We need a filing cabinet for A4 hanging files, for offices that still keep paper: law firms, clinics, town halls. They buy through dealers. Plan on 20,000 a year, and it can't cost us more than about €220 to make. Files are the DIN 821 sort: edges 330 mm apart, 348 over the hooks, hanging 245 deep. Packed files weigh about 50 kg per metre. I want at least 3.5 m of them in one cabinet, no wider than 900 mm and no higher than 1.5 m. It stands in line with 600 mm deep cupboards and mustn't stick out past them. People should get at the last file without feeling about under the drawer above.

Safety matters most. When one drawer is out, the others mustn't come out more than 5 mm, even if somebody tugs with 200 N. With one full drawer out and the rest empty, it has to stand free while someone leans on that drawer's front edge with 300 N. One key locks everything, and it mustn't turn while a drawer is open. Office floors can be 10 mm out, so it has to level. Two people with a trolley move it, so please keep it under 100 kg empty.

We're a sheet-metal firm: laser and punch cutting, presses, brakes, roll forming, tube bending, welding, a paint line and a small machine shop. Within an hour's drive there are moulders, foundries, die casters, extruders, turners, spring makers, platers, sinterers and joiners, and the usual hardware catalogues are open to us.

The designer's answer:

## What the files and the floor space fix

A row needs hanging edges 330 mm apart. Hooks reach 9 mm beyond each edge, so a further row adds 350 mm of width. The 600 mm depth leaves about 500 mm for a row once front, back and slides are in. The last 10 mm would stay behind the case's face when a drawer is open, so a row is 490 mm long. At hook height 477 mm of that is usable.

| Layout | Files | Size | Verdict |
| --- | --- | --- | --- |
| One row, four drawers | 1.9 m | 437 wide | too little |
| Two rows, three drawers | 2.9 m | 787 wide | too little |
| **Two rows, four drawers** | 8 x 0.477 = 3.8 m | 787 wide, 1357 high | chosen |
| Two rows, five drawers | 4.8 m | 1670 high | too high |
| Three rows, four drawers | 5.7 m | 1137 wide | too wide |

Drawers stand at a pitch of 313 mm. Each holds almost a metre of files, so I design for 50 kg a drawer. An empty drawer weighs about 12 kg.

The other load cases are 200 N on a blocked drawer, 300 N down on an open front, and a key forced with about 1 Nm, which I assume.

## Getting at the last file

Slides with three-quarter travel move 375 mm and leave 125 mm of the row behind the case's face. Full-extension ball slides move 500 mm and bring the whole row out, as the drawer backs stand 10 mm further forward than the depth allows. Over-travel slides would clear a 500 mm row too, but they cost more and put the load further out, where it tips the cabinet. I take the standard slide: 12.7 mm thick, 500 long, rated 68 kg a pair against 62 kg of files and drawer.

The box is 700 mm wide between upright webs 726.6 apart. That leaves 13.3 mm a side, which the slides' sprung tabs fill.

## Keeping it on its feet

The front feet stand 18 mm behind the face with 25 mm pads, so the cabinet tips about a line 5.5 mm behind the face. A full drawer out tips with about 157 Nm: 120 from the files (50 kg x 9.81 x 0.245 m), the rest from the drawer. Ballast goes as far back as it can, 520 mm behind the face. Each steel bar of 13.7 kg gives 13.7 x 9.81 x 0.5145 = 69 Nm. The open front is 505.5 mm from the tipping line.

| Ballast | Reserve | Load on the open front |
| --- | --- | --- |
| None | about 65 Nm | 130 N, fails |
| One bar | about 134 Nm | 265 N, fails |
| **Two bars** | about 203 Nm | 400 N |

The same room filled with concrete would hold only 8 kg. Sawn flat bar needs no tool, which suits the cost aim. It breaks the mass limit, and I put standing safely first.

## One drawer at a time, one key for all

| Interlock | Verdict |
| --- | --- |
| Slides with built-in interlock | special slides plus a separate lock; the cost aim rules them out |
| One rigid bar lifted by any drawer | the open drawer lifts its own stop pin into its own ramp, 2 mm above; it jams |
| **Stack of bars, one between each two drawers** | serves the lock too |

Three bars stand end to end behind the right front edge. Each has a lift pin for the drawer below and a stop pin for the drawer above. An opening drawer drives a ramp between its two pins and lifts the bars above it by 14 mm. Their stop pins then face the square noses of the upper ramps. The open ramp also covers its own stop pin, so the bars below can rise only 2 mm, and a lower ramp can't get under its lift pin. Upper drawers stop after about 3 mm, the bars' play on their guides included. Lower ones stop after about 4: 1.3 to the lift pin, 2 while the bars rise and 0.7 of play. The ramps' front slope is 45 degrees for that. At 30 degrees the same rise would take 3.5 mm of travel, and lower drawers would come out about 5.5.

The lock uses the same stack. A cam lock turns a crank of 10 mm radius through half a turn. This lifts a lock bar by 14 mm, and the bar lifts the whole stack. With a drawer out the bar rises only 2 mm, and the key stops at about 78 degrees.

A 200 N tug on a lower drawer wedges its 45 degree slope against the lift pin with up to 200 / sin 45° = 283 N, 9 mm from the interlock bar's face. The cored pin's root sees 283 x 9.05 / 27.3 = 94 MPa, below the 200 or so at which die-cast zinc yields. The lock bar carries the lowest drawer's stop pin. Beside its lowest window two strips 4.5 x 3 mm take the tug at about 155 MPa. The pin's reach adds a twist, to be tested, so I use S355.

## Case and drawers in sheet

Sides, back and uprights keep one section all along, so they are roll formed. The side has no holes and fits left or right. Pieces with folds on several edges are blanked and folded. Lapped flanges of 12 mm or more give the spot welder room. Edges that hands meet are hemmed.

| Pieces | Material | Process and what it asks |
| --- | --- | --- |
| Sides, back, uprights, stiffeners | DC01, 0.8 and 1.5 | roll formed: constant section |
| Top, plinth, drawer bodies, backs, dividers, inner fronts | DC01, 0.8 | blanked, folded: inside radius of one thickness, corner reliefs |
| Fronts, base | DC01, 1.0 | the same; a hooked pull folded into the front |
| Foot rails, front brackets, lock plate | S235, 2 and 1.5 | stamped, rails and brackets folded |
| Lock bar | S355, 3 | stamped; head folded at 9 mm inside radius |
| Crank; pins | S235, 3; C10C | stamped; cold headed; both zinc plated |
| Interlock bars | zinc | die cast with their pins: draft, cores |
| Ramps | acetal | moulded: even walls, open on one side |
| Guide bushes | sintered steel | pressed, oiled |
| Return spring | spring steel | coiled |
| Counterweights | S235 flat bar, 130 x 20 | sawn, drilled, painted |
| Badge | ABS | die cut |

At 60,000 interlock bars a year a die pays, and it saves riveting two pins into each. Case, fronts and boxes are powder coated after welding.

Bought: slides, cam lock, M8 levelling feet, weld nuts, rubber bumpers, nylon washers and spacer, blind rivets, screws and bolts.

## Putting it together

1. Weld uprights and stiffeners into the sides, and nuts to foot rails and base.
2. Weld base, back, sides and plinth, then the top with its lock plate and stiffener.
3. Weld boxes and fronts apart; coat everything.
4. Fit feet, ballast, lock and crank.
5. Lay lock bar, bushes and interlock bars together on the bench, rivet them to the upright as one set, and hook in the spring.
6. Rivet the slides to the uprights.
7. Rivet each box to its front and inner slide members, and screw on its ramp. Run the drawers in one at a time.

## Check against the brief

| Target | Verdict |
| --- | --- |
| 3.5 m of files | met: 3.8 m |
| 900 wide, 1.5 m high | met: 787 and 1357, or 1367 when raised 10 mm |
| 600 deep | met: 592 over the lock, with the key out |
| Last file in reach | met: the row's end comes out level with the case's face |
| 50 kg per metre | met on the slides' rating, 62 against 68 kg; the box is to be tested |
| Others held within 5 mm | met at nominal sizes: lower drawers stop after 1.3 + 2 + 0.7 = 4.0; each millimetre that a ramp or pin is off in height can add 1, so 1 mm is left for such error and for the give under 200 N, which is to be tested |
| Held against 200 N | pins calculated; the lock bar's twist, the guides, the ramp and its screws to be tested; standing: missed, since with one full drawer out and the rest empty a tug on the top drawer's pull tips with 200 N x 1.3 m = 260 Nm against about 203 in reserve; it needs more ballast or wall screws: may it be fixed to the wall? |
| Stands with 300 N on the front | standing: met by calculation, about 400 N; slides: missed, since 62 + 31 = 93 kg on a 68 kg pair is above their rating and calls for stronger ones, fit for 62 kg spread along the drawer and 31 at its front edge, at more cost and perhaps width, to be chosen and tested |
| One key, blocked by an open drawer | one key: met; not turning: missed, since with a drawer open it still turns about 78 degrees before it is blocked, though it can't lock; will the buyer accept that idle turn? |
| Levels 10 mm | met: 21 mm before the stud sinks below the nut's top |
| Under 100 kg | missed: 121 kg, of which 27 are ballast; may the drawers travel apart, with 121 - 48 = 73 kg left on the trolley? |
| €220 | not costed; one side for both hands, one pin for two jobs and sawn ballast serve it, but stronger slides and a damper add to it |

Trade-offs remain. A loaded top drawer jerked out to its stop at about 1 m/s could still overturn the cabinet, an estimate to be tested, so the back has two holes for wall screws. That drawer also needs a damper for the end of its way out, its force and stroke to be worked out and tested. The bumpers give only 2 mm; the rest of a slam goes into the slides' stops. A drawer left slightly ajar can block the others. The feet are turned from inside, with the lowest drawer taken off.

The model below has neither the damper nor the stronger slides yet. Its release waits for all three:

1. Draw damper and slides, and test them with full drawers; test the box and, at 200 N, the interlock too.
2. Get the buyer's answers on key, mass and wall fixing; without the last, add ballast.
3. Cost the cabinet.

design.py (build123d, millimetres) builds the pieces and their assembly, and ends with product, the parts list, where each made piece names the folder of its shop programs. Its other words: bodies: what moves as one, the first standing still; joins: how the copies of a body hold; joints: a tree, each at 0 in the pose drawn; after: joints that move first; holds_by: the pair that keeps a setting, or hand, or load; stops: copies that meet at the end of a range; followers: pushed along until they touch; springs: their two ends; order: each copy with the way it comes from, and how far; show: about six seconds of the product at work; set: formed after fitting; comes_out: pulls right out; carries: the load of its use; yearly: how many are made in a year; spec: the ratings, loads, sizes and flows of such a product. Part 1 of 2:

FILE: design.py
"""Four-drawer steel cabinet for two rows of A4 hanging files, with a central lock and a one-drawer interlock."""
import math

from build123d import *


# Case: x from its middle, y from its front face, z from the floor
WIDTH, HEIGHT, DEPTH = 787, 1357, 590
TOP_H, SEAM, PLINTH_H, EDGE_W = 40, 2, 62, 20
T, FACE_T, FRAME_T, BAR_T = 0.8, 1, 1.5, 3  # skins and boxes; fronts; uprights and brackets; bars and crank
BASE_T, RAIL_T = 1, 2  # they take the weld nuts
FLANGE, TAB, PLAY = 18, 12, 0.2  # wide and narrow flanges; play in punched holes
RELIEF, CORNER_GAP = 2, 0.1  # a fold ends this far from the corner of its pan, where the walls butt
STOP_W, SILL_W = 10, 28  # the sides' lip that the bumpers meet; the plinth's upper flange
DECK_Z, DECK_FLANGE, BACK_H, UPRIGHT_L = 32, 29, 1343, 1255
SKIN_Z, SIDE_SOLE_L, REAR_SOLE_L = 2, 440, 650  # the cut edges of sides and back end above the floor, on the base's walls
ANCHOR_X, ANCHOR_Z, ANCHOR_D = 300, 1300, 7  # holes for two wall screws against tipping
HAT_W, HAT_H, HAT_L, SEAM_HAT_Y = 26, 16, 540, 305  # stiffeners
RAIL_L, RAIL_W, RAIL_H = 781, 24, 16  # foot rails; their width counts from the feet
FOOT_X, FOOT_INSET, PAD_D, PAD_H, PAD_CLEAR, STUD_L, KEY_HOLE = 345, 18, 25, 6, 27, 30, 8  # levelling feet, right behind the plinth
M8, M8_PITCH, M8_CLEAR, STUD_CLEAR, NUT_AF, NUT_H, NUT_HOLE = 8, 1.25, 9, 12, 14, 6.5, 10.5  # DIN 929 weld nuts
WEIGHTS, WEIGHT_L, WEIGHT_W, WEIGHT_H, WEIGHT_Y, BOLT_X, BOLT_L = 2, 670, 130, 20, 520, 250, 50  # counterweights
HALF, SIDE_H, FOOT_NUT_Z = WIDTH / 2, HEIGHT - TOP_H, DECK_Z - BASE_T - RAIL_H - NUT_H
FOOT_YS, BASE_X, SIDE_L = (FOOT_INSET, DEPTH - T - FOOT_INSET), HALF - EDGE_W - STOP_W - RELIEF, SIDE_H - SKIN_Z
FEET, BOLTS = [(s * FOOT_X, y) for y in FOOT_YS for s in (-1, 1)], [(s * BOLT_X, WEIGHT_Y) for s in (-1, 1)]

# Drawers: z from the lower edge of the front; on the box, from its floor
COUNT, PITCH, GAP, OUT = 4, 313, 3, 3
LIP_H, RECESS_H, SLOPE_H = 13, 32, 15  # the pull
RECESS_D = 20
FILE_SPAN, RAIL_INSET = 330, 10  # A4 hanging files (DIN 821): edges 330 apart, hooks 9 beyond them
BODY_Z, BODY_H, ROW_L, RIM_H, STEP_H, BACK_RISE = 20, 265, 490, 11, 11, 4  # the whole row comes out past the case's face
BODY_L, HEM = 540, 6  # walls and floor run on behind the back; hanging edges, back and pull are hemmed
END_W, END_Z, END_H, END_RIVET, END_EDGE = 36, 60, 170, 26, 17  # flanges at the ends of floor and divider, with room for a riveter
LAP_X = 345  # front and inner front lap under the box as far as this
BRACKET_W, BRACKET_L, BRACKET_H, BRACKET_TIP, BRACKET_PLAY, EAR_H, EAR_Y, EAR_Z = 19, 26, 302, 14, 0.25, 220, 16, 95
BUMPER_W, BUMPER_L, BUMPER_H, BUMPER_STROKE, BUMPER_X = 5, 100, 8, 2, 366.5  # they give this stroke before the slides' stops meet
BLIND_D, BLIND_LS, DOME_D, DOME_H, BULB_D = 4.8, (6, 8, 18), 9.5, 1.5, 6.5  # blind rivets ISO 15979 as set
BLIND_HOLE, LOOSE_HOLE = 5.2, 6  # 5 when coated; where folds and welds set the place
DRAWERS, SLIDES = range(1, COUNT + 1), range(1, 2 * COUNT + 1)
LEVELS, OPEN = [PLINTH_H + GAP + PITCH * (COUNT - k) for k in DRAWERS], [int(k == OUT) for k in DRAWERS]
FRONT_W, FRONT_H, FRONT_T, WALL_X = WIDTH - 2 * (EDGE_W + GAP), PITCH - GAP, RECESS_D + FACE_T + T, FILE_SPAN + 2 * RAIL_INSET
STOP_Y, END_RIVET_Z = FRONT_T + FRAME_T + BUMPER_H, END_Z + END_H - END_EDGE
FRONT_RIVETS = [(FRONT_T + EAR_Y, FRONT_H / 2 + s * EAR_Z) for s in (-1, 1)]

# Ball slides of the standard 12.7 thickness, in a side space of 12.7 +0.8: y as they lie when shut
SLIDE_T, SIDE_SPACE, SLIDE_L, TRAVEL, MIDDLE_TRAVEL, SLIDE_Z = 12.7, 13.3, 500, 500, 340, BODY_Z + 190
STRIP_T, OUTER_H, MIDDLE_H, INNER_H, INNER_T, GROOVE_H, GROOVE_D, RACE_R = 1.2, 51, 42, 27, 7.5, 19, 3.4, 3
OUTER_Y, MIDDLE_Y, INNER_Y, FRONT_TAB_Y, REAR_TAB_Y, LUG_L, LUG_H, TAB_H, RACE_GAP = 60, 94, 74, 124, 480, 10, 6, 4, 0.3
MIDDLE_NOSE = [(0, 0), (0, 21), (-16, 21), (-22, 9), (-46, 4), (-46, 0)]  # half outlines of the black end fittings
INNER_NOSE = [(0, 0), (0, 13.5), (17, 18), (15, 21), (-6, 19), (-20, 5), (-20, 0)]
OUTER_RIVETS, INNER_RIVETS, ACCESS_D, MOUNT_L, MOUNT_SLOT = (104, 500), (88, 470), 11, 16, 7
INNER_TRAVEL = TRAVEL - MIDDLE_TRAVEL

# Uprights: a web for the slides and a sunk shelf for the bars; y from the slide's rivet
WEB_X, WEB_FRONT, WEB_BACK, SHELF_X, SHELF_W = WALL_X + SIDE_SPACE, -31, 14, 372, 28

# Lock and badge
LOCK_X, LOCK_Z, LOCK_FACE_D, LOCK_FACE_H, PLUG_D, KEYWAY = 340, HEIGHT - TOP_H / 2, 22, 2, 13, (8, 2, 20)
LOCK_D, LOCK_AF, LOCK_L, SQUARE, KEY_TURN = 19, 16, 35, 7, 180  # standard cam lock, 19 with 16 across flats
LOCK_NUT_H, M4, M4_L, M4_WASHER_H = 3, 4, 8, 0.8  # its nut, and the screw in its square
PLATE_W, PLATE_H, PLATE_T = 50, 36, 2
BADGE_X, BADGE_W, BADGE_H, BADGE_T = 372, 28, 22, 1

# Interlock: a stack of bars, one between each two drawers, which its weight keeps down. An open drawer's ramp lifts the bars
# above it, whose stop pins then stand before the upper drawers' ramps, and holds down those below it, so that no lower ramp
# gets under its lift pin. The key raises the whole stack by the lock bar, so it turns only when all drawers are shut.
BAR_W, BAR_Y, BAR_FOOT, HEAD_L, LIFT, OVERLIFT = 25, 58, 135, 42, 14, 3
HEAD_R = 9  # inside radius at the lock bar's head, which is folded along the grain of its S355
PIN_OFFSET, NOSE_GAP, UNDER_GAP, WINDOW_W = 3.5, 2.5, 2, 16  # pins off the bar's middle; a stop pin's room before and under its ramp
CRANK_Y, CRANK_R, CRANK_HUB, CRANK_EYE = LOCK_L + 2, 10, 10, 7
PIN_D, PIN_L, PIN_R, TAIL_D, RIVET_D, RIVET_H = 6, 12, 0.5, 3.5, 5.5, 1.2  # pins of crank and lock bar
ROOT_D, ROOT_R, CORE_D, CORE_L = 6.6, 0.4, 3, 9  # a cast pin is cored, and thicker at its root by its own draft and the ramp's
BUSH_D, BUSH_BORE, BUSH_FLANGE_D, BUSH_FLANGE_H, BUSH_Z = 8, 5, 16, 2, 168  # guides
WASHER_BORE, WASHER_H, SPACER_H, GUIDE_PLAY, LAYER_GAP, END_GAP = 8.4, 1.6, 5, 0.5, 0.3, 1
SPRING_D, SPRING_WIRE, SPRING_COILS, SPRING_FREE, EYE_D, EYE_Z = 7, 0.7, 85, 71, 4, BAR_FOOT + 6.5  # it pulls
RAMP_Z, RAMP_L, RAMP_H, RAMP_T, RAMP_RUN, RAMP_ANGLE, RAMP_WALL, RAMP_R, DRAFT = 100, 523, 30, 11, 18, 45, 2.5, 1.5, 1
BOSS_D, BOSS_Y, BOSS_Z, BOSS_PITCH, BOSSES, RIB_T = 8, 33, 15, 152, 4, 1.5
SCREW_D, SCREW_L, SCREW_CLEAR, SCREW_SLOT, PILOT = 4, 10, 4.5, 9, 3  # thread-forming screws for plastics
STACK = range(1, COUNT)  # bar n lies under drawer n
RAISED = [LIFT * (n < OUT) for n in STACK]
STACK_X, BUSH_L = SHELF_X - WASHER_H - LAYER_GAP, WASHER_H + 2 * BAR_T + 3 * LAYER_GAP
BAR_X, BAR_TOP = STACK_X - BAR_T - LAYER_GAP, LOCK_Z + CRANK_R + PIN_D / 2 + BAR_T - LIFT
STOP_PIN_Z, LIFT_PIN_Z = RAMP_Z - UNDER_GAP - PIN_D / 2, RAMP_Z + RAMP_H + PIN_D / 2 - LIFT
STACK_Z, PIN_SPAN = (STOP_PIN_Z + LIFT_PIN_Z + PITCH) / 2, PITCH + STOP_PIN_Z - LIFT_PIN_Z  # a bar's middle, and from pin to pin
BAR_PINS = [(s * PIN_OFFSET, s * PIN_SPAN / 2) for s in (-1, 1)]  # lift pin, stop pin
SLOT_DROP = (LIFT + OVERLIFT) / 2
SLOT_SPAN = 2 * (STACK_Z + SLOT_DROP - BUSH_Z)
GUIDE_ZS = [LEVELS[0] + BUSH_Z, *[z + BUSH_Z + up for z in LEVELS[1:] for up in (SLOT_SPAN, 0)]]
SPRING_X, SPRING_L = BAR_X - BAR_T, BAR_FOOT - DECK_Z
RAMP_Y, RAMP_RISE = BAR_Y - PIN_OFFSET + PIN_D / 2 + NOSE_GAP, RAMP_RUN * math.tan(math.radians(RAMP_ANGLE))
RAMP_AT, RAMP_SCREWS = Pos(RAMP_Y, RAMP_Z), [Pos(BOSS_Y + n * BOSS_PITCH, BOSS_Z) for n in range(BOSSES)]

STANDING, HANGING = (Align.CENTER, Align.CENTER, Align.MIN), (Align.CENTER, Align.CENTER, Align.MAX)


def folded(points, t=T, inside=None):
    """Section of folded sheet: one face runs through the corners, the metal lies on its left, inside radii are t unless given."""
    corners, inside = [Vector(p) for p in points], inside or t
    with BuildSketch() as section:
        with BuildLine():
            end = corners[0]
            for before, corner, after in zip(corners, corners[1:], corners[2:]):
                way = (corner - before).normalized()
                turn = way.get_signed_angle(after - corner, Vector(0, 0, 1))
                radius = inside + t if turn > 0 else inside
                start = corner - way * radius * abs(math.tan(math.radians(turn / 2)))
                if start != end:
                    Line(end, start)
                end = JernArc(start, way, radius, turn) @ 1
            Line(end, corners[-1])
            offset(amount=t, side=Side.LEFT)
        make_face()
    return section.sketch


def mirrored(points):
    """The corners of a symmetric section, from those of one half."""
    return [(-x, y) for x, y in reversed(points)] + points


def through(builder, t):
    """The corners of a cut outline: the edges that run through the sheet."""
    return builder.edges().filter_by(GeomType.LINE).filter_by(lambda edge: math.isclose(edge.length, t))


def wall(x):
    """Corners of a right-hand drawer wall at x: it steps in under the hemmed edge that the files hang on."""
    edge, rim = x - RAIL_INSET, BODY_H - RIM_H
    return [(x, rim - STEP_H), (edge - T, rim), (edge - T, BODY_H - T), (edge + T, BODY_H - T), (edge + T, BODY_H - HEM)]


def guide_slot(end_gap=0):
    with BuildSketch() as slot:
        SlotOverall(BUSH_D + LIFT + OVERLIFT + 2 * end_gap, BUSH_D + 2 * GUIDE_PLAY, rotation=90)
    return slot.sketch


def lock_hole():
    with BuildSketch() as hole:
        Circle(LOCK_D / 2 + PLAY)
        Rectangle(LOCK_AF + 2 * PLAY, LOCK_FACE_D, mode=Mode.INTERSECT)
    return hole.sketch


def make_top():
    """Its front edge rests on the sides; its other walls end at the seam."""
    with BuildPart() as top:
        with BuildSketch(Plane.XZ.offset(-RELIEF)):
            add(folded(mirrored([(-HALF, TOP_H), (-HALF, SEAM)])))
        extrude(amount=2 * RELIEF - DEPTH)
        with BuildSketch(Plane.YZ):
            add(folded([(DEPTH, SEAM), (DEPTH, TOP_H), (0, TOP_H), (0, 0), (FLANGE, 0)]))
        extrude(amount=HALF - RELIEF, both=True)
        with BuildSketch(Plane((0, DEPTH / 2, SEAM))):  # the walls butt and are welded at the corners; drawn without beads
            with GridLocations(0, DEPTH - T, 1, 2):
                Rectangle(WIDTH, T)
            with GridLocations(WIDTH - T, 0, 2, 1):
                Rectangle(T, DEPTH - 2 * (T + CORNER_GAP))
        extrude(amount=TOP_H - SEAM - RELIEF - T)
        with BuildSketch(Plane.XZ):
            with Locations((LOCK_X, LOCK_Z - SIDE_H)):
                add(lock_hole())
        extrude(amount=-T, mode=Mode.SUBTRACT)
    return top.part


def make_lock_plate():  # takes the lock's tilt to the folds of the top
    with BuildPart() as plate:
        with BuildSketch():
            RectangleRounded(PLATE_W, PLATE_H, PLATE_T)
            add(lock_hole(), mode=Mode.SUBTRACT)
        extrude(amount=PLATE_T)
    return plate.part


def make_side():
    """Turned upside down, the right side is the left one."""
    with BuildPart() as side:
        with BuildSketch():
            add(folded([(-EDGE_W - STOP_W, STOP_Y), (-EDGE_W, STOP_Y), (-EDGE_W, 0), (0, 0), (0, DEPTH), (-FLANGE, DEPTH)]))
        extrude(amount=SIDE_L / 2, both=True)
    return side.part


def make_back():  # it laps inside the sides and the top
    with BuildPart() as back:
        with BuildSketch():
            add(folded(mirrored([(T - HALF, 0), (T - HALF, -TAB)])))
        extrude(amount=BACK_H)
        with Locations(*[Plane.XZ * Pos(s * ANCHOR_X, ANCHOR_Z - SKIN_Z) for s in (-1, 1)]):
            Hole(ANCHOR_D / 2)
    return back.part


def make_base():  # between the feet its walls turn in to soles, on which the case stands, slides and is lifted
    rear = DEPTH - 2 * T
    with BuildPart() as base:
        with BuildSketch(Plane.XZ.offset(FLANGE - DEPTH)):
            add(folded(mirrored([(T - HALF, 0), (T - HALF, -DECK_FLANGE)]), BASE_T))
        extrude(amount=DEPTH - FLANGE - STOP_Y - RELIEF)
        with BuildSketch(Plane.YZ):
            add(folded([(rear, -DECK_FLANGE), (rear, 0), (T, 0), (T, -DECK_FLANGE)], BASE_T))
        extrude(amount=BASE_X, both=True)
        for x, y, turn, length in ((HALF - T, DEPTH / 2, 0, SIDE_SOLE_L), (0, rear, 90, REAR_SOLE_L), (T - HALF, DEPTH / 2, 180, SIDE_SOLE_L)):
            with BuildSketch(Plane(Pos(x, y, -DECK_Z) * Rot(Z=turn) * Rot(X=90))):
                add(folded([(-TAB, 0), (0, 0), (0, TAB)], BASE_T))
            extrude(amount=length / 2, both=True)
        with Locations(*FEET):  # the feet are turned from inside, with the lowest drawer taken off
            Hole(STUD_CLEAR / 2)
        with Locations(*BOLTS):
            Hole(NUT_HOLE / 2)
        with Locations((SPRING_X, BAR_Y)):
            Hole(EYE_D / 2)
    return base.part


def make_plinth():
    with BuildPart() as plinth:
        with BuildSketch(Plane.YZ):
            add(folded([(SILL_W, PLINTH_H), (0, PLINTH_H), (0, 0), (FLANGE, 0)]))
        extrude(amount=HALF - EDGE_W - RELIEF, both=True)
        with BuildSketch(Plane.XY.offset(RELIEF)):
            add(folded(mirrored([(HALF - EDGE_W, 0), (HALF - EDGE_W, FLANGE)])))
        extrude(amount=PLINTH_H - 2 * RELIEF)
        with Locations(*FEET[:2]):  # room for the front feet and for their key
            Hole(PAD_CLEAR / 2, PAD_H)
            Hole(KEY_HOLE / 2)
    return plinth.part


def make_stiffener():  # two tie the sides to the top, one backs the top
    with BuildPart() as stiffener:
        with BuildSketch(Plane.XZ):
            add(folded(mirrored([(HAT_W / 2, -HAT_H), (HAT_W / 2, -FRAME_T), (HAT_W / 2 + TAB, -FRAME_T)]), FRAME_T))
        extrude(amount=HAT_L / 2, both=True)
    return stiffener.part


def make_foot_rail():  # its leg laps the base's flange and its brim the deck; its ends reach round the sides' front edges
    leg, crown = T + BASE_T - FOOT_INSET, RAIL_T - RAIL_H
    with BuildPart() as rail:
        with BuildSketch(Plane.YZ):
            add(folded([(RAIL_W + RAIL_T + TAB, 0), (RAIL_W, 0), (RAIL_W, crown), (leg, crown), (leg, -RAIL_H - TAB)], RAIL_T))
        extrude(amount=RAIL_L / 2, both=True)
        with BuildSketch():
            with Locations((0, STOP_Y + RELIEF - FOOT_INSET)):
                Rectangle(WIDTH, DEPTH, align=(Align.CENTER, Align.MAX))
            Rectangle(2 * BASE_X, DEPTH, mode=Mode.SUBTRACT)
        extrude(amount=-DECK_Z, mode=Mode.SUBTRACT)
        with GridLocations(2 * FOOT_X, 0, 2, 1):
            Hole(NUT_HOLE / 2)
    return rail.part


def make_upright():
    skin, shelf, front = HALF - T - FRAME_T - WEB_X, SHELF_X - WEB_X, WEB_FRONT - SHELF_W
    with BuildPart() as upright:
        with BuildSketch():
            add(folded([(skin, WEB_BACK + TAB), (skin, WEB_BACK), (0, WEB_BACK), (0, WEB_FRONT),
                        (shelf, WEB_FRONT), (shelf, front), (skin, front), (skin, front - TAB)], FRAME_T))
        extrude(amount=UPRIGHT_L)
        with Locations(Plane.YZ * Pos(0, -DECK_Z)):
            with Locations(*[(0, z + SLIDE_Z) for z in LEVELS], *[(BAR_Y - OUTER_RIVETS[0], z) for z in GUIDE_ZS]):
                Hole(BLIND_HOLE / 2)
    return upright.part


def make_counterweight():  # a length of flat bar, light enough to lift in
    with BuildPart() as weight:
        Box(WEIGHT_L, WEIGHT_W, WEIGHT_H, align=STANDING)
        with GridLocations(2 * BOLT_X, 0, 2, 1):
            Hole(M8_CLEAR / 2)
    return weight.part


def make_front():
    """The pull is a hook that the fingers reach up behind; the end flanges follow its recess and close its ends."""
    t, lip, knee, face = FACE_T, FRONT_H - LIP_H, FRONT_H - RECESS_H, FRONT_H - RECESS_H - SLOPE_H
    pull = [(3 * t, lip + HEM), (3 * t, lip + t), (t, lip + t), (t, FRONT_H - t), (RECESS_D, FRONT_H - t), (RECESS_D, knee)]
    relief = RELIEF + t / 2
    with BuildPart() as front:
        with BuildSketch(Plane.YZ):
            add(folded([*pull, (0, face), (0, 0), (FRONT_T, 0)], t))
        extrude(amount=FRONT_W / 2 - relief, both=True)
        with BuildSketch(Plane.YZ):
            add(folded([*pull, (RELIEF, face + RELIEF * SLOPE_H / RECESS_D)], t))
        extrude(amount=FRONT_W / 2 - t - CORNER_GAP, both=True)
        with BuildSketch(Plane.XY.offset(relief)):
            add(folded(mirrored([(FRONT_W / 2, 0), (FRONT_W / 2, FRONT_T)]), t))
        extrude(amount=face - RELIEF - relief)
        with BuildSketch(Plane.YZ.offset(-FRONT_W / 2), Plane.YZ.offset(FRONT_W / 2 - t)):
            Polygon((FRONT_T, 0), (FRONT_T, FRONT_H), (relief, FRONT_H), (relief, lip), (RECESS_D, lip),
                    (RECESS_D, knee), (relief, face + relief * SLOPE_H / RECESS_D), (relief, 0), align=None)
        extrude(amount=t)
        with Locations((0, FRONT_T)):  # the lap for the inner front
            Box(2 * LAP_X, 2 * TAB, t, align=STANDING)
    return front.part


def make_inner_front():  # closes the front to a hollow box: it laps the back of the recess and the lower flange
    y, top = FRONT_T - T, FRONT_H - 2 * FACE_T
    with BuildPart() as inner:
        with BuildSketch(Plane.YZ):
            add(folded([(y, top), (y, FACE_T), (FRONT_T + TAB, FACE_T)]))
        extrude(amount=LAP_X, both=True)
        with Locations((0, FRONT_T - T / 2, top)):
            Box(FRONT_W - 2 * (FACE_T + PLAY), T, top - FACE_T - RELIEF, align=HANGING)
        with Locations(*[Plane.XZ * Pos(s * END_RIVET, BODY_Z + END_RIVET_Z) for s in (-1, 1)]):
            Hole(BLIND_HOLE / 2)
    return inner.part


def make_front_bracket():  # takes the pull, and the blow on the bumper that sits on its heel, into a wall of the box
    with BuildPart() as bracket:
        with BuildSketch():
            add(folded([(0, BRACKET_L), (0, 0), (BRACKET_W, 0)], FRAME_T))
        extrude(amount=BRACKET_H / 2, both=True)
        with BuildSketch(Plane.YZ):
            Polygon((BRACKET_L, EAR_H / 2), (BRACKET_L, BRACKET_H / 2), (BRACKET_TIP, BRACKET_H / 2), align=None)
            with Locations((EAR_Y, EAR_Z)):
                Circle(BLIND_HOLE / 2)
            mirror(about=Plane.XZ)
        extrude(amount=FRAME_T, mode=Mode.SUBTRACT)
        fillet(through(bracket, FRAME_T), 2 * FRAME_T)
    return bracket.part


def make_drawer_body():
    with BuildPart() as body:
        with BuildSketch(Plane.XZ.offset(-2 * FRAME_T)):
            add(folded(mirrored([(WALL_X, 0), *wall(WALL_X)])))
        extrude(amount=2 * FRAME_T - BODY_L)
        with BuildSketch(Plane.YZ):
            add(folded([(0, END_W), (0, 0), (END_W, 0)]))
        extrude(amount=WALL_X - END_W, both=True)
        with Locations(Plane.YZ * Pos(-FRONT_T, -BODY_Z)):
            with Locations(*FRONT_RIVETS, *[(y, SLIDE_Z) for y in INNER_RIVETS]):
                Hole(BLIND_HOLE / 2)
        with BuildSketch(Plane.YZ * Pos(-FRONT_T, -BODY_Z, WALL_X) * RAMP_AT):
            with Locations(RAMP_SCREWS[0]):
                Circle(SCREW_CLEAR / 2)
            with Locations(*RAMP_SCREWS[1:]):  # the long ramp can grow and shrink
                SlotOverall(SCREW_SLOT, SCREW_CLEAR)
        extrude(amount=-T, mode=Mode.SUBTRACT)
    return body.part

def make_divider():
    """One half of the centre divider: two stand back to back, each with the hanging edge of one row."""
    end = ROW_L / 2
    with BuildPart() as divider:
        with BuildSketch(Plane.XZ):
            add(folded([(-FLANGE, T), (0, T), *wall(0)]))
        extrude(amount=end - RELIEF, both=True)
        with BuildSketch(Plane.XY.offset(END_Z)):
            add(folded([(-END_W, -end), (0, -end), (0, end), (-END_W, end)]))
        extrude(amount=END_H)
        with Locations(Plane.XZ * Pos(-END_RIVET, END_RIVET_Z)):
            Hole(LOOSE_HOLE / 2)
    return divider.part

def make_drawer_back():
    top = BODY_H + BACK_RISE - T
    with BuildPart() as back:
        with BuildSketch(Plane.YZ):
            add(folded([(HEM - TAB, top - 2 * T), (T - TAB, top - 2 * T), (T - TAB, top), (0, top), (0, T), (FLANGE, T)]))
        extrude(amount=WALL_X - RAIL_INSET - RELIEF, both=True)
        with BuildSketch(Plane.XY.offset(T + RELIEF)):
            add(folded(mirrored([(WALL_X - T, 0), (WALL_X - T, FLANGE)])))
        extrude(amount=BODY_H - RIM_H - STEP_H - 2 * RELIEF)
    return back.part


def make_ramp():
    """A hollow rail, open toward the drawer wall. Its square nose meets a raised stop pin, its slope raises a lift pin, and the
    two pins run under and over it for the whole travel. Its tail raises the lift pin when a drawer is put back in"""
    nose, lean = RAMP_H - RAMP_RISE, RAMP_T * math.tan(math.radians(DRAFT))
    with BuildPart() as ramp:
        with BuildSketch() as outline:
            Polygon((0, 0), (RAMP_L, 0), (RAMP_L, nose), (RAMP_L - RAMP_RISE, RAMP_H), (RAMP_RUN, RAMP_H), (0, nose), align=None)
            fillet(outline.vertices(), RAMP_R)
        extrude(amount=RAMP_T, taper=DRAFT)
        with BuildSketch():
            offset(outline.sketch, -RAMP_WALL, kind=Kind.INTERSECTION)
            with Locations(*RAMP_SCREWS):  # bosses, each tied to the walls by a rib
                Rectangle(RIB_T, RAMP_H, mode=Mode.SUBTRACT)
                Circle(BOSS_D / 2, mode=Mode.SUBTRACT)
        extrude(amount=RAMP_T - RAMP_WALL, taper=DRAFT, mode=Mode.SUBTRACT)
        fillet(ramp.edges().filter_by(lambda edge: edge.is_interior), RAMP_WALL / 4)
        with Locations(*RAMP_SCREWS):
            Cone(PILOT / 2, PILOT / 2 + lean, RAMP_T, align=STANDING, mode=Mode.SUBTRACT)
    return ramp.part


def make_interlock_bar():  # die cast with its lift pin and its stop pin; the same either way up
    with BuildPart() as bar:
        with BuildSketch():
            RectangleRounded(BAR_W, PITCH, BAR_T / 2)
        extrude(amount=BAR_T, taper=DRAFT)
        with BuildSketch(Plane.XY.offset(BAR_T)):
            with Locations(*BAR_PINS):
                Circle(ROOT_D / 2)
        extrude(amount=PIN_L, taper=DRAFT)
        fillet(bar.edges(Select.LAST).filter_by(GeomType.CIRCLE), ROOT_R)
        with BuildSketch():
            with GridLocations(0, SLOT_SPAN, 1, 2):  # it stands on the bar below, and doesn't hang on its guides
                add(guide_slot(END_GAP))
        extrude(amount=BAR_T, taper=-2 * DRAFT, mode=Mode.SUBTRACT)
        with BuildSketch():
            with Locations(*BAR_PINS):
                Circle(CORE_D / 2)
        extrude(amount=CORE_L, taper=2 * DRAFT, mode=Mode.SUBTRACT)
    return bar.part


def make_lock_bar():
    """The crank lifts it by its head. It covers the stack, whose pins pass through its windows; the lowest lift pin stands on
    its window's sill, and the stop pin of the lowest drawer is its own"""
    top, rest = LIFT_PIN_Z + LIFT + OVERLIFT + PIN_D, LIFT_PIN_Z - ROOT_D / 2
    with BuildPart() as bar:
        with BuildSketch(Plane.XZ):
            add(folded([(0, BAR_FOOT), (0, BAR_TOP), (-HEAD_L, BAR_TOP)], BAR_T, HEAD_R))
        extrude(amount=BAR_W / 2, both=True)
        fillet(through(bar, BAR_T), BAR_T / 2)
        with BuildSketch(Plane.YZ):
            with Locations(*[(0, z - SLOT_DROP) for z in GUIDE_ZS]):
                add(guide_slot())
            for z in LEVELS:
                with Locations((0, z + top)):
                    RectangleRounded(WINDOW_W, top - (rest if z == LEVELS[-1] else STOP_PIN_Z - PIN_D), PIN_D / 2, align=(Align.CENTER, Align.MAX))
            with Locations((-PIN_OFFSET, LEVELS[-1] + STOP_PIN_Z)):
                Circle((TAIL_D + PLAY) / 2)
            with Locations((0, EYE_Z)):
                Circle(EYE_D / 2)
        extrude(amount=-BAR_T, mode=Mode.SUBTRACT)
    return bar.part


def make_crank():
    lean = math.asin((CRANK_HUB - CRANK_EYE) / CRANK_R)
    flank = [(r * math.cos(lean), y + r * math.sin(lean)) for r, y in ((CRANK_HUB, 0), (CRANK_EYE, CRANK_R))]
    with BuildPart() as crank:
        with BuildSketch():
            Polygon(*mirrored(flank), align=None)
            Circle(CRANK_HUB)
            with Locations((0, CRANK_R)):
                Circle(CRANK_EYE)
                Circle((TAIL_D + PLAY) / 2, mode=Mode.SUBTRACT)
            RectangleRounded(SQUARE + PLAY, SQUARE + PLAY, BAR_T / 2, mode=Mode.SUBTRACT)
        extrude(amount=BAR_T)
    return crank.part


def make_crank_pin():  # one is riveted into the crank, one into the lock bar
    with BuildPart() as pin:
        Cylinder(PIN_D / 2, PIN_L, align=STANDING)
        fillet(pin.edges().sort_by(Axis.Z)[-1], PIN_R)
        Cylinder(TAIL_D / 2, BAR_T, align=HANGING)
        with Locations((0, 0, -BAR_T)):
            Cylinder(RIVET_D / 2, RIVET_H, align=HANGING)
    return pin.part


def make_guide_bush():
    with BuildPart() as bush:
        Cylinder(BUSH_FLANGE_D / 2, BUSH_FLANGE_H, align=STANDING)
        Cylinder(BUSH_D / 2, BUSH_L, align=HANGING)
        fillet(bush.edges().group_by(Axis.Z)[2].sort_by(SortBy.RADIUS)[0], GUIDE_PLAY)
        Hole(BUSH_BORE / 2)
    return bush.part


def make_bar_spring():
    return ring(SPRING_D - 2 * SPRING_WIRE, SPRING_D, SPRING_L)


def make_badge():
    with BuildPart() as badge:
        with BuildSketch() as diamond:
            Polygon((BADGE_W / 2, 0), (0, BADGE_H / 2), (-BADGE_W / 2, 0), (0, -BADGE_H / 2), align=None)
            fillet(diamond.vertices(), BADGE_T)
        extrude(amount=BADGE_T)
    return badge.part


# Bought parts. Slide members: x along the slide, z out from the drawer wall; balls and cages lie in their thick edges.
def make_outer_member():
    with BuildPart() as outer:
        with BuildSketch(Plane.YZ.offset(OUTER_Y)):
            with Locations((0, SLIDE_T)):
                RectangleRounded(OUTER_H, SLIDE_T - STRIP_T, RACE_R, align=(Align.CENTER, Align.MAX))
            Rectangle(MIDDLE_H + 2 * RACE_GAP, 2 * (SLIDE_T - STRIP_T), mode=Mode.SUBTRACT)
        extrude(amount=SLIDE_L)
        with Locations((REAR_TAB_Y - MIDDLE_TRAVEL - LUG_L, 0, SLIDE_T), (REAR_TAB_Y + STRIP_T, 0, SLIDE_T)):  # stops
            Box(LUG_L, LUG_L, GROOVE_D + STRIP_T, align=(Align.MIN, Align.CENTER, Align.MAX))
        with Locations(*[(y, 0, SLIDE_T) for y in OUTER_RIVETS]):  # mounting tabs, sprung out to fill the side space
            Box(MOUNT_L, MOUNT_L, SIDE_SPACE - SLIDE_T, align=STANDING)
            Hole(BLIND_HOLE / 2)
        with BuildSketch(Pos(OUTER_RIVETS[1], 0)):
            SlotOverall(MOUNT_SLOT, BLIND_HOLE)
        extrude(amount=SIDE_SPACE, mode=Mode.SUBTRACT)
    return outer.part


def make_middle_member():
    face = SLIDE_T - STRIP_T - RACE_GAP
    with BuildPart() as middle:
        with BuildSketch(Plane.YZ.offset(MIDDLE_Y)):
            with Locations((0, face)):
                RectangleRounded(MIDDLE_H, face - STRIP_T, RACE_R, align=(Align.CENTER, Align.MAX))
            Rectangle(INNER_H + 2 * RACE_GAP, 2 * (face - STRIP_T), mode=Mode.SUBTRACT)
            with Locations((0, face)):  # the groove clears the rivet heads
                Rectangle(GROOVE_H + 2 * STRIP_T, GROOVE_D + STRIP_T, align=(Align.CENTER, Align.MAX))
                Rectangle(GROOVE_H, 2 * GROOVE_D, mode=Mode.SUBTRACT)
        extrude(amount=OUTER_Y + SLIDE_L - MIDDLE_Y)
        with Locations((FRONT_TAB_Y, 0, face - GROOVE_D)):  # lanced tabs meet the stops of the other members, and pass rivet heads
            Box(TAB_H, LUG_L, GROOVE_D, align=(Align.MIN, Align.CENTER, Align.MAX), mode=Mode.SUBTRACT)
            Box(STRIP_T, LUG_L, TAB_H, align=(Align.MIN, Align.CENTER, Align.MAX))
        with Locations((REAR_TAB_Y, 0, face)):
            Box(STRIP_T, LUG_L, GROOVE_D, align=(Align.MIN, Align.CENTER, Align.MAX))
        with Locations((FRONT_TAB_Y + 2 * LUG_L, 0)):
            Hole(SCREW_CLEAR / 2)
        with Locations(*[(y, 0) for y in (*OUTER_RIVETS, OUTER_RIVETS[0] + MIDDLE_TRAVEL)]):
            Hole(ACCESS_D / 2)
    return middle.part


def make_inner_member():
    with BuildPart() as inner:
        with BuildSketch(Plane.YZ.offset(INNER_Y)):
            RectangleRounded(INNER_H, INNER_T, RACE_R / 2, align=(Align.CENTER, Align.MIN))
            with Locations((0, STRIP_T)):
                Rectangle(INNER_H - RACE_R, SLIDE_T, align=(Align.CENTER, Align.MIN), mode=Mode.SUBTRACT)
        extrude(amount=OUTER_Y + SLIDE_L - INNER_Y)
        with Locations((FRONT_TAB_Y - BUMPER_STROKE - LUG_L, 0), (FRONT_TAB_Y + STRIP_T + INNER_TRAVEL, 0)):  # stop and release lever
            Box(LUG_L, LUG_L, LUG_H, align=(Align.MIN, Align.CENTER, Align.MIN))
        with Locations(*[(y, 0) for y in OUTER_RIVETS]):  # square windows
            Box(ACCESS_D, ACCESS_D, INNER_T, mode=Mode.SUBTRACT)
        with Locations(*[(y, 0) for y in INNER_RIVETS]):
            Hole(BLIND_HOLE / 2)
    return inner.part


def make_fitting(nose, y, low, high):
    with BuildPart() as fitting:
        with BuildSketch(Plane((y, 0, low))):
            Polygon(*nose, align=None)
            mirror(about=Plane.XZ)
        extrude(amount=high - low)
    return fitting.part


def make_lock_housing():
    with BuildPart() as housing:
        Cylinder(LOCK_D / 2, LOCK_L, align=HANGING)
        Box(LOCK_AF, LOCK_D, LOCK_L, align=HANGING, mode=Mode.INTERSECT)
        Cylinder(LOCK_FACE_D / 2, LOCK_FACE_H, align=STANDING)
        fillet(housing.edges().sort_by(Axis.Z)[-1], LOCK_FACE_H - PLAY)
        Hole((PLUG_D + PLAY) / 2)
    return housing.part


def make_lock_plug():
    with BuildPart() as plug:
        with Locations((0, 0, LOCK_FACE_H)):
            Cylinder(PLUG_D / 2, LOCK_FACE_H + CRANK_Y, align=HANGING)
            Box(*KEYWAY, align=HANGING, mode=Mode.SUBTRACT)
        with BuildSketch(Plane.XY.offset(-CRANK_Y)):
            RectangleRounded(SQUARE, SQUARE, BAR_T / 2)
        extrude(amount=PLAY - BAR_T)
        with Locations((0, 0, -CRANK_Y)):
            Hole(M4 / 2, M4_L)
    return plug.part


def make_foot():
    with BuildPart() as foot:
        Cylinder(PAD_D / 2, PAD_H, align=STANDING)
        Cylinder(M8 / 2, PAD_H + STUD_L, align=STANDING)
        with BuildSketch(Plane.XY.offset(PAD_H + STUD_L)):
            RegularPolygon(M8 / 4, 6, major_radius=False)
        extrude(amount=-M8 / 2, mode=Mode.SUBTRACT)
    return foot.part


def make_bumper():
    with BuildPart() as bumper:
        Box(BUMPER_W, BUMPER_L, BUMPER_H, align=HANGING)
    return bumper.part


def ring(bore, outside, height):
    with BuildPart() as part:
        Cylinder(outside / 2, height, align=STANDING)
        Hole(bore / 2)
    return part.part


def hexagon(thread, across_flats, height, shank=0):
    """A bolt if it has a shank, else a nut."""
    with BuildPart() as part:
        with BuildSketch():
            RegularPolygon(across_flats / 2, 6, major_radius=False)
        extrude(amount=height)
        if shank:
            Cylinder(thread / 2, shank, align=HANGING)
        else:
            Hole(thread / 2)
    return part.part


def pan_screw(thread, length, head_d=8, head_h=3.1):
    with BuildPart() as screw:
        Cylinder(head_d / 2, head_h, align=STANDING)
        fillet(screw.edges().sort_by(Axis.Z)[-1], head_h / 2)
        Cylinder(thread / 2, length, align=HANGING)
    return screw.part


def blind_rivet(length, grip):
    with BuildPart() as rivet:
        Cylinder(DOME_D / 2, DOME_H, align=STANDING)
        fillet(rivet.edges().sort_by(Axis.Z)[-1], DOME_H - PLAY)
        Cylinder(BLIND_D / 2, grip, align=HANGING)
        with Locations((0, 0, -grip)):
            Cone(BLIND_D / 2, BULB_D / 2, length - grip, align=HANGING)
    return rivet.part


if __name__ == "__main__":
    FORWARD, BACKWARD, RIGHTWARD, LEFTWARD = Rot(X=90), Rot(X=-90), Plane.YZ.location, Rot(Y=180) * Plane.YZ.location
    drawers = [Pos(0, -TRAVEL * out, z) for out, z in zip(OPEN, LEVELS)]
    boxes = [at * Pos(0, FRONT_T, BODY_Z) for at in drawers]
    sides = [Pos(-WALL_X, 0, 0) * LEFTWARD, Pos(WALL_X, 0, 0) * RIGHTWARD]
    walls = [at * sides[1] for at in drawers]
    outers = [Pos(0, 0, z + SLIDE_Z) * place for z in LEVELS for place in sides]
    middles = [Pos(0, -MIDDLE_TRAVEL * OPEN[n // 2]) * at for n, at in enumerate(outers)]
    inners = [Pos(0, -TRAVEL * OPEN[n // 2]) * at for n, at in enumerate(outers)]
    guides = [Pos(SHELF_X, BAR_Y, z) * LEFTWARD for z in GUIDE_ZS]
    stack = [Pos(STACK_X, BAR_Y, z + STACK_Z + up) * FORWARD * Rot(Y=-90) for z, up in zip(LEVELS[1:], RAISED)]
    lock, crank = Pos(LOCK_X, 0, LOCK_Z) * FORWARD, Pos(LOCK_X, CRANK_Y, LOCK_Z) * BACKWARD

    side, upright, stiffener, rail, foot = make_side(), make_upright(), make_stiffener(), make_foot_rail(), make_foot()
    front, inner_front, bracket, bumper = make_front(), make_inner_front(), make_front_bracket(), make_bumper()
    body, divider, drawer_back = make_drawer_body(), make_divider(), make_drawer_back()
    weight, ramp, bar, pin, bush = make_counterweight(), make_ramp(), make_interlock_bar(), make_crank_pin(), make_guide_bush()
    outer, middle, inner = make_outer_member(), make_middle_member(), make_inner_member()
    middle_fitting = make_fitting(MIDDLE_NOSE, MIDDLE_Y, INNER_T + RACE_GAP, SLIDE_T - STRIP_T - RACE_GAP)
    inner_fitting = make_fitting(INNER_NOSE, INNER_Y, 0, INNER_T)
    weld_nut, bolt, washer = hexagon(M8, NUT_AF, NUT_H), hexagon(M8, 13, 5.3, BOLT_L), ring(WASHER_BORE, BUSH_FLANGE_D, WASHER_H)
    screw, guide_rivet = pan_screw(SCREW_D, SCREW_L, 7, 2.6), blind_rivet(BLIND_LS[2], BUSH_FLANGE_H + BUSH_L + FRAME_T)
    divider_rivet, drawer_rivet = blind_rivet(BLIND_LS[0], 2 * T), blind_rivet(BLIND_LS[0], T + STRIP_T)
    front_rivet = blind_rivet(BLIND_LS[1], FRAME_T + BRACKET_PLAY + T)
    slide_rivet = blind_rivet(BLIND_LS[1], STRIP_T + SIDE_SPACE - SLIDE_T + FRAME_T)

    assembly = Compound(children=[
        Pos(0, 0, SIDE_H) * make_top(),  # Top-1
        *[Pos(s * HALF, 0, SKIN_Z + SIDE_L / 2) * Rot(Y=90 - 90 * s) * side for s in (-1, 1)],  # Side
        Pos(0, DEPTH - T, SKIN_Z) * make_back(),  # Back-1
        Pos(0, 0, DECK_Z) * make_base(),  # Base-1
        Pos(0, 0, 0) * make_plinth(),  # Plinth-1
        *[Pos(s * WEB_X, y, DECK_Z) * Rot(Z=90 - 90 * s) * upright for s in (-1, 1) for y in OUTER_RIVETS],  # Upright
        *[Pos(s * (HALF - T), SEAM_HAT_Y, SIDE_H + SEAM / 2) * Rot(Y=90 * s) * stiffener for s in (-1, 1)],  # Stiffener
        Pos(0, DEPTH / 2, HEIGHT - T) * stiffener,  # Stiffener-3
        Pos(LOCK_X, T, LOCK_Z) * BACKWARD * make_lock_plate(),  # Lock plate-1
        *[Pos(0, y, DECK_Z - BASE_T) * Rot(Z=turn) * rail for y, turn in zip(FOOT_YS, (0, 180))],  # Foot rail
        *[Pos(x, y, FOOT_NUT_Z) * weld_nut for x, y in FEET],  # Weld nut
        *[Pos(x, y, DECK_Z - BASE_T - NUT_H) * weld_nut for x, y in BOLTS],  # Weld nut
        *[Pos(x, y, 0) * foot for x, y in FEET],  # Levelling foot
        *[Pos(0, WEIGHT_Y, DECK_Z + n * WEIGHT_H) * weight for n in range(WEIGHTS)],  # Counterweight
        *[Pos(x, y, DECK_Z + WEIGHTS * WEIGHT_H) * bolt for x, y in BOLTS],  # Weight bolt
        Pos(BADGE_X, 0, LOCK_Z) * FORWARD * make_badge(),  # Badge-1
        *[at * front for at in drawers],  # Front
        *[at * inner_front for at in drawers],  # Inner front
        *[at * Pos(s * (WALL_X + BRACKET_PLAY), FRONT_T, FRONT_H / 2) * Rot(Y=90 - 90 * s) * bracket for at in drawers for s in (-1, 1)],  # Front bracket
        *[at * body for at in boxes],  # Drawer body
        *[at * Pos(0, ROW_L / 2) * Rot(Z=turn) * divider for at in boxes for turn in (0, 180)],  # Divider
        *[at * Pos(0, ROW_L) * drawer_back for at in boxes],  # Drawer back
        *[at * Pos(s * END_RIVET, T, END_RIVET_Z) * BACKWARD * divider_rivet for at in boxes for s in (-1, 1)],  # Divider rivet
        *[at * Pos(0, y, z) * place * Pos(0, 0, BRACKET_PLAY + FRAME_T) * front_rivet for at in drawers for place in sides for y, z in FRONT_RIVETS],  # Front rivet
        *[at * Pos(s * BUMPER_X, FRONT_T + FRAME_T, FRONT_H / 2) * FORWARD * bumper for at in drawers for s in (-1, 1)],  # Bumper
        *[at * RAMP_AT * ramp for at in walls],  # Ramp
        *[at * RAMP_AT * boss * Pos(0, 0, -T) * Rot(X=180) * screw for at in walls for boss in RAMP_SCREWS],  # Wedge screw
        *[at * outer for at in outers],  # Outer member

        *[at * middle for at in middles],  # Middle member
        *[at * middle_fitting for at in middles],  # Middle fitting
        *[at * inner for at in inners],  # Inner member
        *[at * inner_fitting for at in inners],  # Inner fitting
        *[at * Pos(y, 0, SLIDE_T - STRIP_T) * Rot(X=180) * slide_rivet for at in outers for y in OUTER_RIVETS],  # Slide rivet
        *[at * Pos(y, 0, STRIP_T) * drawer_rivet for at in inners for y in INNER_RIVETS],  # Drawer rivet
        Pos(BAR_X, BAR_Y, 0) * make_lock_bar(),  # Lock bar-1
        *[at * bar for at in stack],  # Interlock bar

        Pos(BAR_X - BAR_T, BAR_Y - PIN_OFFSET, LEVELS[-1] + STOP_PIN_Z) * LEFTWARD * pin,  # Stop pin-1
        guides[0] * ring(WASHER_BORE, BUSH_FLANGE_D, SPACER_H),  # Guide spacer-1
        *[at * washer for at in guides[1:]],  # Guide washer
        *[at * Pos(0, 0, BUSH_L) * bush for at in guides],  # Guide bush
        *[at * Pos(0, 0, BUSH_L + BUSH_FLANGE_H) * guide_rivet for at in guides],  # Guide rivet
        Pos(SPRING_X, BAR_Y, DECK_Z) * make_bar_spring(),  # Bar spring-1
        lock * make_lock_housing(),  # Lock housing-1
        lock * make_lock_plug(),  # Lock plug-1
        Pos(LOCK_X, T + PLATE_T, LOCK_Z) * BACKWARD * hexagon(LOCK_D, 22, LOCK_NUT_H),  # Lock nut-1
        crank * make_crank(),  # Crank-1
        crank * Pos(0, CRANK_R, BAR_T) * pin,  # Crank pin-1
        crank * Pos(0, 0, BAR_T) * ring(4.3, 9, M4_WASHER_H),  # Crank washer-1
        crank * Pos(0, 0, BAR_T + M4_WASHER_H) * pan_screw(M4, M4_L),  # Crank screw, thread lock-1
    ])

DARK, LIGHT, ZINC, BLACK = "#2c2f33 paint", "#d6d8d9 paint", "zinc steel", "black plastic"
SLIDE = "ball slide 51 x 12.7 x 500, three members, full extension, release lever, hold-in detent 20 N, 68 kg a pair"
CAM_LOCK = "cam lock 19 x 35, half turn, locking anticlockwise, with two keys"
UP, DOWN, LEFT, RIGHT, FRONT, REAR = [0, 0, 1], [0, 0, -1], [-1, 0, 0], [1, 0, 0], [0, -1, 0], [0, 1, 0]


def of(k, each, *pieces):
    """The k-th set of copies of these pieces, with so many of each in a set."""
    return [f"{piece}-{each * (k - 1) + n + 1}" for piece in pieces for n in range(each)]


def made(material, finish, *names, **words):
    return {name: {"folder": name.lower().replace(" ", "_"), "material": material, "finish": finish, **words} for name in names}


def bought(name, material, finish, grams, *threads):
    return {"bought": name, "material": material, "finish": finish, "grams": grams,
            "threads": [{"male": male, "d": d, "pitch": pitch, "from": [0, 0, z0], "to": [0, 0, z1]} for male, d, pitch, z0, z1 in threads]}


def put(names, way, travel):
    return {"put": names, "from": way, "travel": travel}


def pulled(k, share):
    """Drawer k moved by this share of its travel: the middle members of its slides, and the drawer on them."""
    return {f"left middle {k}": share * MIDDLE_TRAVEL, f"right middle {k}": share * MIDDLE_TRAVEL, f"drawer {k}": share * INNER_TRAVEL}


def stage(k, name, on, travel, first=(), stroke=0):
    """One stage of drawer k's slides. The interlock frees a shut drawer only when the open one is in."""
    shut, after = -travel * OPEN[k - 1], {**pulled(OUT, -1), **dict(first)}
    return {"name": name, "type": "slide", "on": on, "moves": name, "at": [0, MIDDLE_Y, LEVELS[k - 1] + SLIDE_Z], "axis": FRONT,
            "range": [shut - stroke, shut + travel], "after": {joint: after[joint] for joint in after if joint != name}}


def drawer_steps(k):
    """Box and front are welded and coated apart, and riveted together on the bench with the slides' inner members.
    The drawer is run in while no other is out: its ramp raises the bars above it, and those below stay down."""
    moves = {n: LIFT * (n < k) - RAISED[n - 1] for n in STACK}
    return [
        {"group": f"front {k}", "steps": [
            {"put": [f"Inner front-{k}"]}, put(of(k, 2, "Front bracket"), REAR, 30), put([f"Front-{k}"], FRONT, 40), put(of(k, 2, "Bumper"), REAR, 10)]},
        {"group": f"drawer {k}", "steps": [
            {"put": [f"Drawer body-{k}"]}, *[put([name], UP, BODY_H) for name in of(k, 2, "Divider")], put([f"Drawer back-{k}"], REAR, 60),
            put([f"@front {k}"], FRONT, 60), put(of(k, 2, "Divider rivet"), REAR, 50),
            *[put(names, way, 40) for n, way in ((2 * k - 1, LEFT), (2 * k, RIGHT))
              for names in (of(n, 1, "Inner member", "Inner fitting"), of(n, 2, "Front rivet", "Drawer rivet"))],
            put([f"Ramp-{k}"], RIGHT, 20), put(of(k, BOSSES, "Wedge screw"), LEFT, 50)]},
        {**put([f"@drawer {k}"], FRONT, DEPTH), "aside": {f"Interlock bar-{n}": [0, 0, moves[n]] for n in STACK if moves[n]}}]


product = {
    "name": "Four-drawer steel filing cabinet",
    "yearly": 20000,
    "pieces": {
        **made("steel DC01", DARK, "Top", "Side", "Back", "Base", "Plinth", "Upright", "Stiffener", "Front", "Inner front"),
        **made("steel DC01", LIGHT, "Drawer body", "Divider", "Drawer back"),
        **made("mild steel S235", DARK, "Foot rail", "Front bracket", "Lock plate"),
        **made("mild steel S235", ZINC, "Crank"),
        **made("zinc", "zinc", "Interlock bar"),
        **made("structural steel S355", ZINC, "Lock bar"),
        **made("cold-heading steel C10C", ZINC, "Crank pin", "Stop pin", set=True, folder="crank_pin"),
        **made("acetal (POM)", BLACK, "Ramp"),
        **made("sintered steel", "steel", "Guide bush"),
        **made("spring steel", ZINC, "Bar spring"),
        **made("mild steel S235", "black paint", "Counterweight"),
        **made("ABS", "#dcdee2 plastic", "Badge"),
        "Outer member": bought(SLIDE, "steel", ZINC, 340),
        "Middle member": bought(SLIDE, "steel", ZINC, 300),
        "Inner member": bought(SLIDE, "steel", ZINC, 180),
        "Middle fitting": bought(SLIDE, "acetal (POM)", BLACK, 5),
        "Inner fitting": bought(SLIDE, "acetal (POM)", BLACK, 8),
        "Lock housing": bought(CAM_LOCK, "zinc", "chrome", 35, (True, LOCK_D, 1, 0, -LOCK_L)),
        "Lock plug": bought(CAM_LOCK, "zinc", "chrome", 25, (False, M4, 0.7, PLAY - BAR_T - CRANK_Y, M4_L - CRANK_Y)),
        "Lock nut": bought("cam lock nut M19 x 1", "steel", ZINC, 3, (False, LOCK_D, 1, 0, LOCK_NUT_H)),
        "Weld nut": bought("weld nut DIN 929 M8", "mild steel S235", DARK, 6, (False, M8, M8_PITCH, 0, NUT_H)),
        "Levelling foot": bought("levelling foot M8 x 30, pad 25, hexagon socket", "steel", BLACK, 20, (True, M8, M8_PITCH, PAD_H, PAD_H + STUD_L)),
        "Weight bolt": {"bought": f"ISO4017 M8x{BOLT_L}"},
        "Bumper": bought(f"self-adhesive solid rubber strip {BUMPER_W} x {BUMPER_H} x {BUMPER_L}, 50 Shore A", "rubber EPDM", "black rubber", 5),
        "Guide washer": {"bought": "NYLON M8"},
        "Guide spacer": bought(f"nylon spacer {WASHER_BORE} x {BUSH_FLANGE_D} x {SPACER_H}", "PA6", "white plastic", 1),
        "Crank washer": {"bought": "ISO7089 M4"},
        "Crank screw, thread lock": {"bought": f"ISO7045 M4x{M4_L}"},
        "Wedge screw": bought(f"thread-forming screw for plastics {SCREW_D} x {SCREW_L}, blunt, pan head, T20", "steel", ZINC, 1.3,
                              (True, SCREW_D, -1.8, 0, -SCREW_L)),
        **{f"{use} rivet": {**bought(f"blind rivet ISO 15979 {BLIND_D} x {BLIND_LS[n]}", "steel", ZINC, 2), "set": True}
           for use, n in (("Divider", 0), ("Drawer", 0), ("Front", 1), ("Slide", 1), ("Guide", 2))},
    },
    "bodies": {
        "case": [],
        **{f"drawer {k}": of(k, 1, "Drawer body", "Drawer back", "Front", "Inner front", "Ramp")
           + of(k, 2, "Divider", "Divider rivet", "Front bracket", "Inner member", "Inner fitting", "Bumper")
           + of(k, 4, "Drawer rivet", "Front rivet") + of(k, BOSSES, "Wedge screw") for k in DRAWERS},
        **{f"left middle {k}": of(2 * k - 1, 1, "Middle member", "Middle fitting") for k in DRAWERS},
        **{f"right middle {k}": of(2 * k, 1, "Middle member", "Middle fitting") for k in DRAWERS},
        "lock bar": ["Lock bar-1", "Stop pin-1"],
        **{f"interlock bar {n}": [f"Interlock bar-{n}"] for n in STACK},
        "key": of(1, 1, "Lock plug", "Crank", "Crank pin", "Crank washer", "Crank screw, thread lock"),
        **{f"foot {n}": [f"Levelling foot-{n}"] for n in range(1, len(FEET) + 1)},
    },
    "joins": [  # all sheets lap and are spot welded; nuts are projection welded
        *[[name, f"Side-{n}", "weld"] for n in (1, 2) for name in [f"Stiffener-{n}", *of(n, 2, "Upright"), "Back-1", "Base-1", "Plinth-1"]],
        *[[name, "Top-1", "weld"] for name in [*of(1, 3, "Stiffener"), "Back-1", "Lock plate-1"]],
        *[[name, "Base-1", "weld"] for name in ["Back-1", "Plinth-1", *of(1, 2, "Foot rail"), *of(3, 2, "Weld nut")]],
        *[[name, f"Foot rail-{n}", "weld"] for n in (1, 2) for name in of(n, 2, "Weld nut")],
        *[[name, f"Drawer body-{k}", "weld"] for k in DRAWERS for name in of(k, 1, "Drawer back") + of(k, 2, "Divider")],
        *[[name, f"Drawer back-{k}", "weld"] for k in DRAWERS for name in of(k, 2, "Divider")],
        *[[*of(k, 2, "Divider"), "weld"] for k in DRAWERS],
        *[[name, f"Inner front-{k}", "weld"] for k in DRAWERS for name in of(k, 1, "Front") + of(k, 2, "Front bracket")],
        *[[*of(n, 1, "Bumper", "Front bracket"), "glue"] for n in SLIDES],
        ["Crank pin-1", "Crank-1", "stake"], ["Stop pin-1", "Lock bar-1", "stake"], ["Badge-1", "Top-1", "glue"],
    ],
    "joints": [
        *[stage(k, f"left middle {k}", "case", MIDDLE_TRAVEL) for k in DRAWERS],
        *[stage(k, f"right middle {k}", "case", MIDDLE_TRAVEL, {f"left middle {k}": MIDDLE_TRAVEL * (1 - OPEN[k - 1])}) for k in DRAWERS],
        *[stage(k, f"drawer {k}", f"left middle {k}", INNER_TRAVEL, stroke=BUMPER_STROKE) for k in DRAWERS],
        {"name": "lock bar", "type": "slide", "on": "case", "moves": "lock bar", "at": [BAR_X, BAR_Y, LOCK_Z], "axis": UP, "range": [0, LIFT + OVERLIFT]},
        *[{"name": f"interlock bar {n}", "type": "slide", "on": "case", "moves": f"interlock bar {n}", "at": [STACK_X, BAR_Y, LEVELS[n] + STACK_Z],
           "axis": UP, "range": [-up, LIFT + OVERLIFT + END_GAP - up]} for n, up in zip(STACK, RAISED)],
        {"name": "key", "type": "hinge", "on": "case", "moves": "key", "at": [LOCK_X, 0, LOCK_Z], "axis": FRONT, "range": [0, KEY_TURN],
         "after": pulled(OUT, -1), "holds_by": ["Lock plug-1", "Lock housing-1"]},
        *[{"name": f"foot {n}", "type": "screw", "on": "case", "moves": f"foot {n}", "at": [x, y, 0], "axis": UP, "pitch": M8_PITCH,
           "range": [360 * (FOOT_NUT_Z - PAD_H - STUD_L) / M8_PITCH, 0], "comes_out": True} for n, (x, y) in enumerate(FEET, 1)],
    ],
    # the detents inside the slides hold a drawer shut, with its bumpers on the sides; these stops end the bumpers' stroke
    "stops": [{"joint": f"drawer {k}", "at": -INNER_TRAVEL * OPEN[k - 1] - BUMPER_STROKE, "between": of(2 * k - 1, 1, "Inner member", "Middle member")}
              for k in DRAWERS],
    "followers": [{"joint": "lock bar", "between": ["Lock bar-1", "Crank pin-1"], "toward": -1},
                  *[{"joint": f"interlock bar {n}", "toward": -1,
                     "between": [f"Interlock bar-{n}", f"Ramp-{n + 1}", f"Interlock bar-{n + 1}" if n + 1 in STACK else "Lock bar-1"]} for n in reversed(STACK)]],
    "springs": [{"copy": "Bar spring-1", "from": ["case", [SPRING_X, BAR_Y, DECK_Z]], "to": ["lock bar", [SPRING_X, BAR_Y, DECK_Z + SPRING_L]]}],
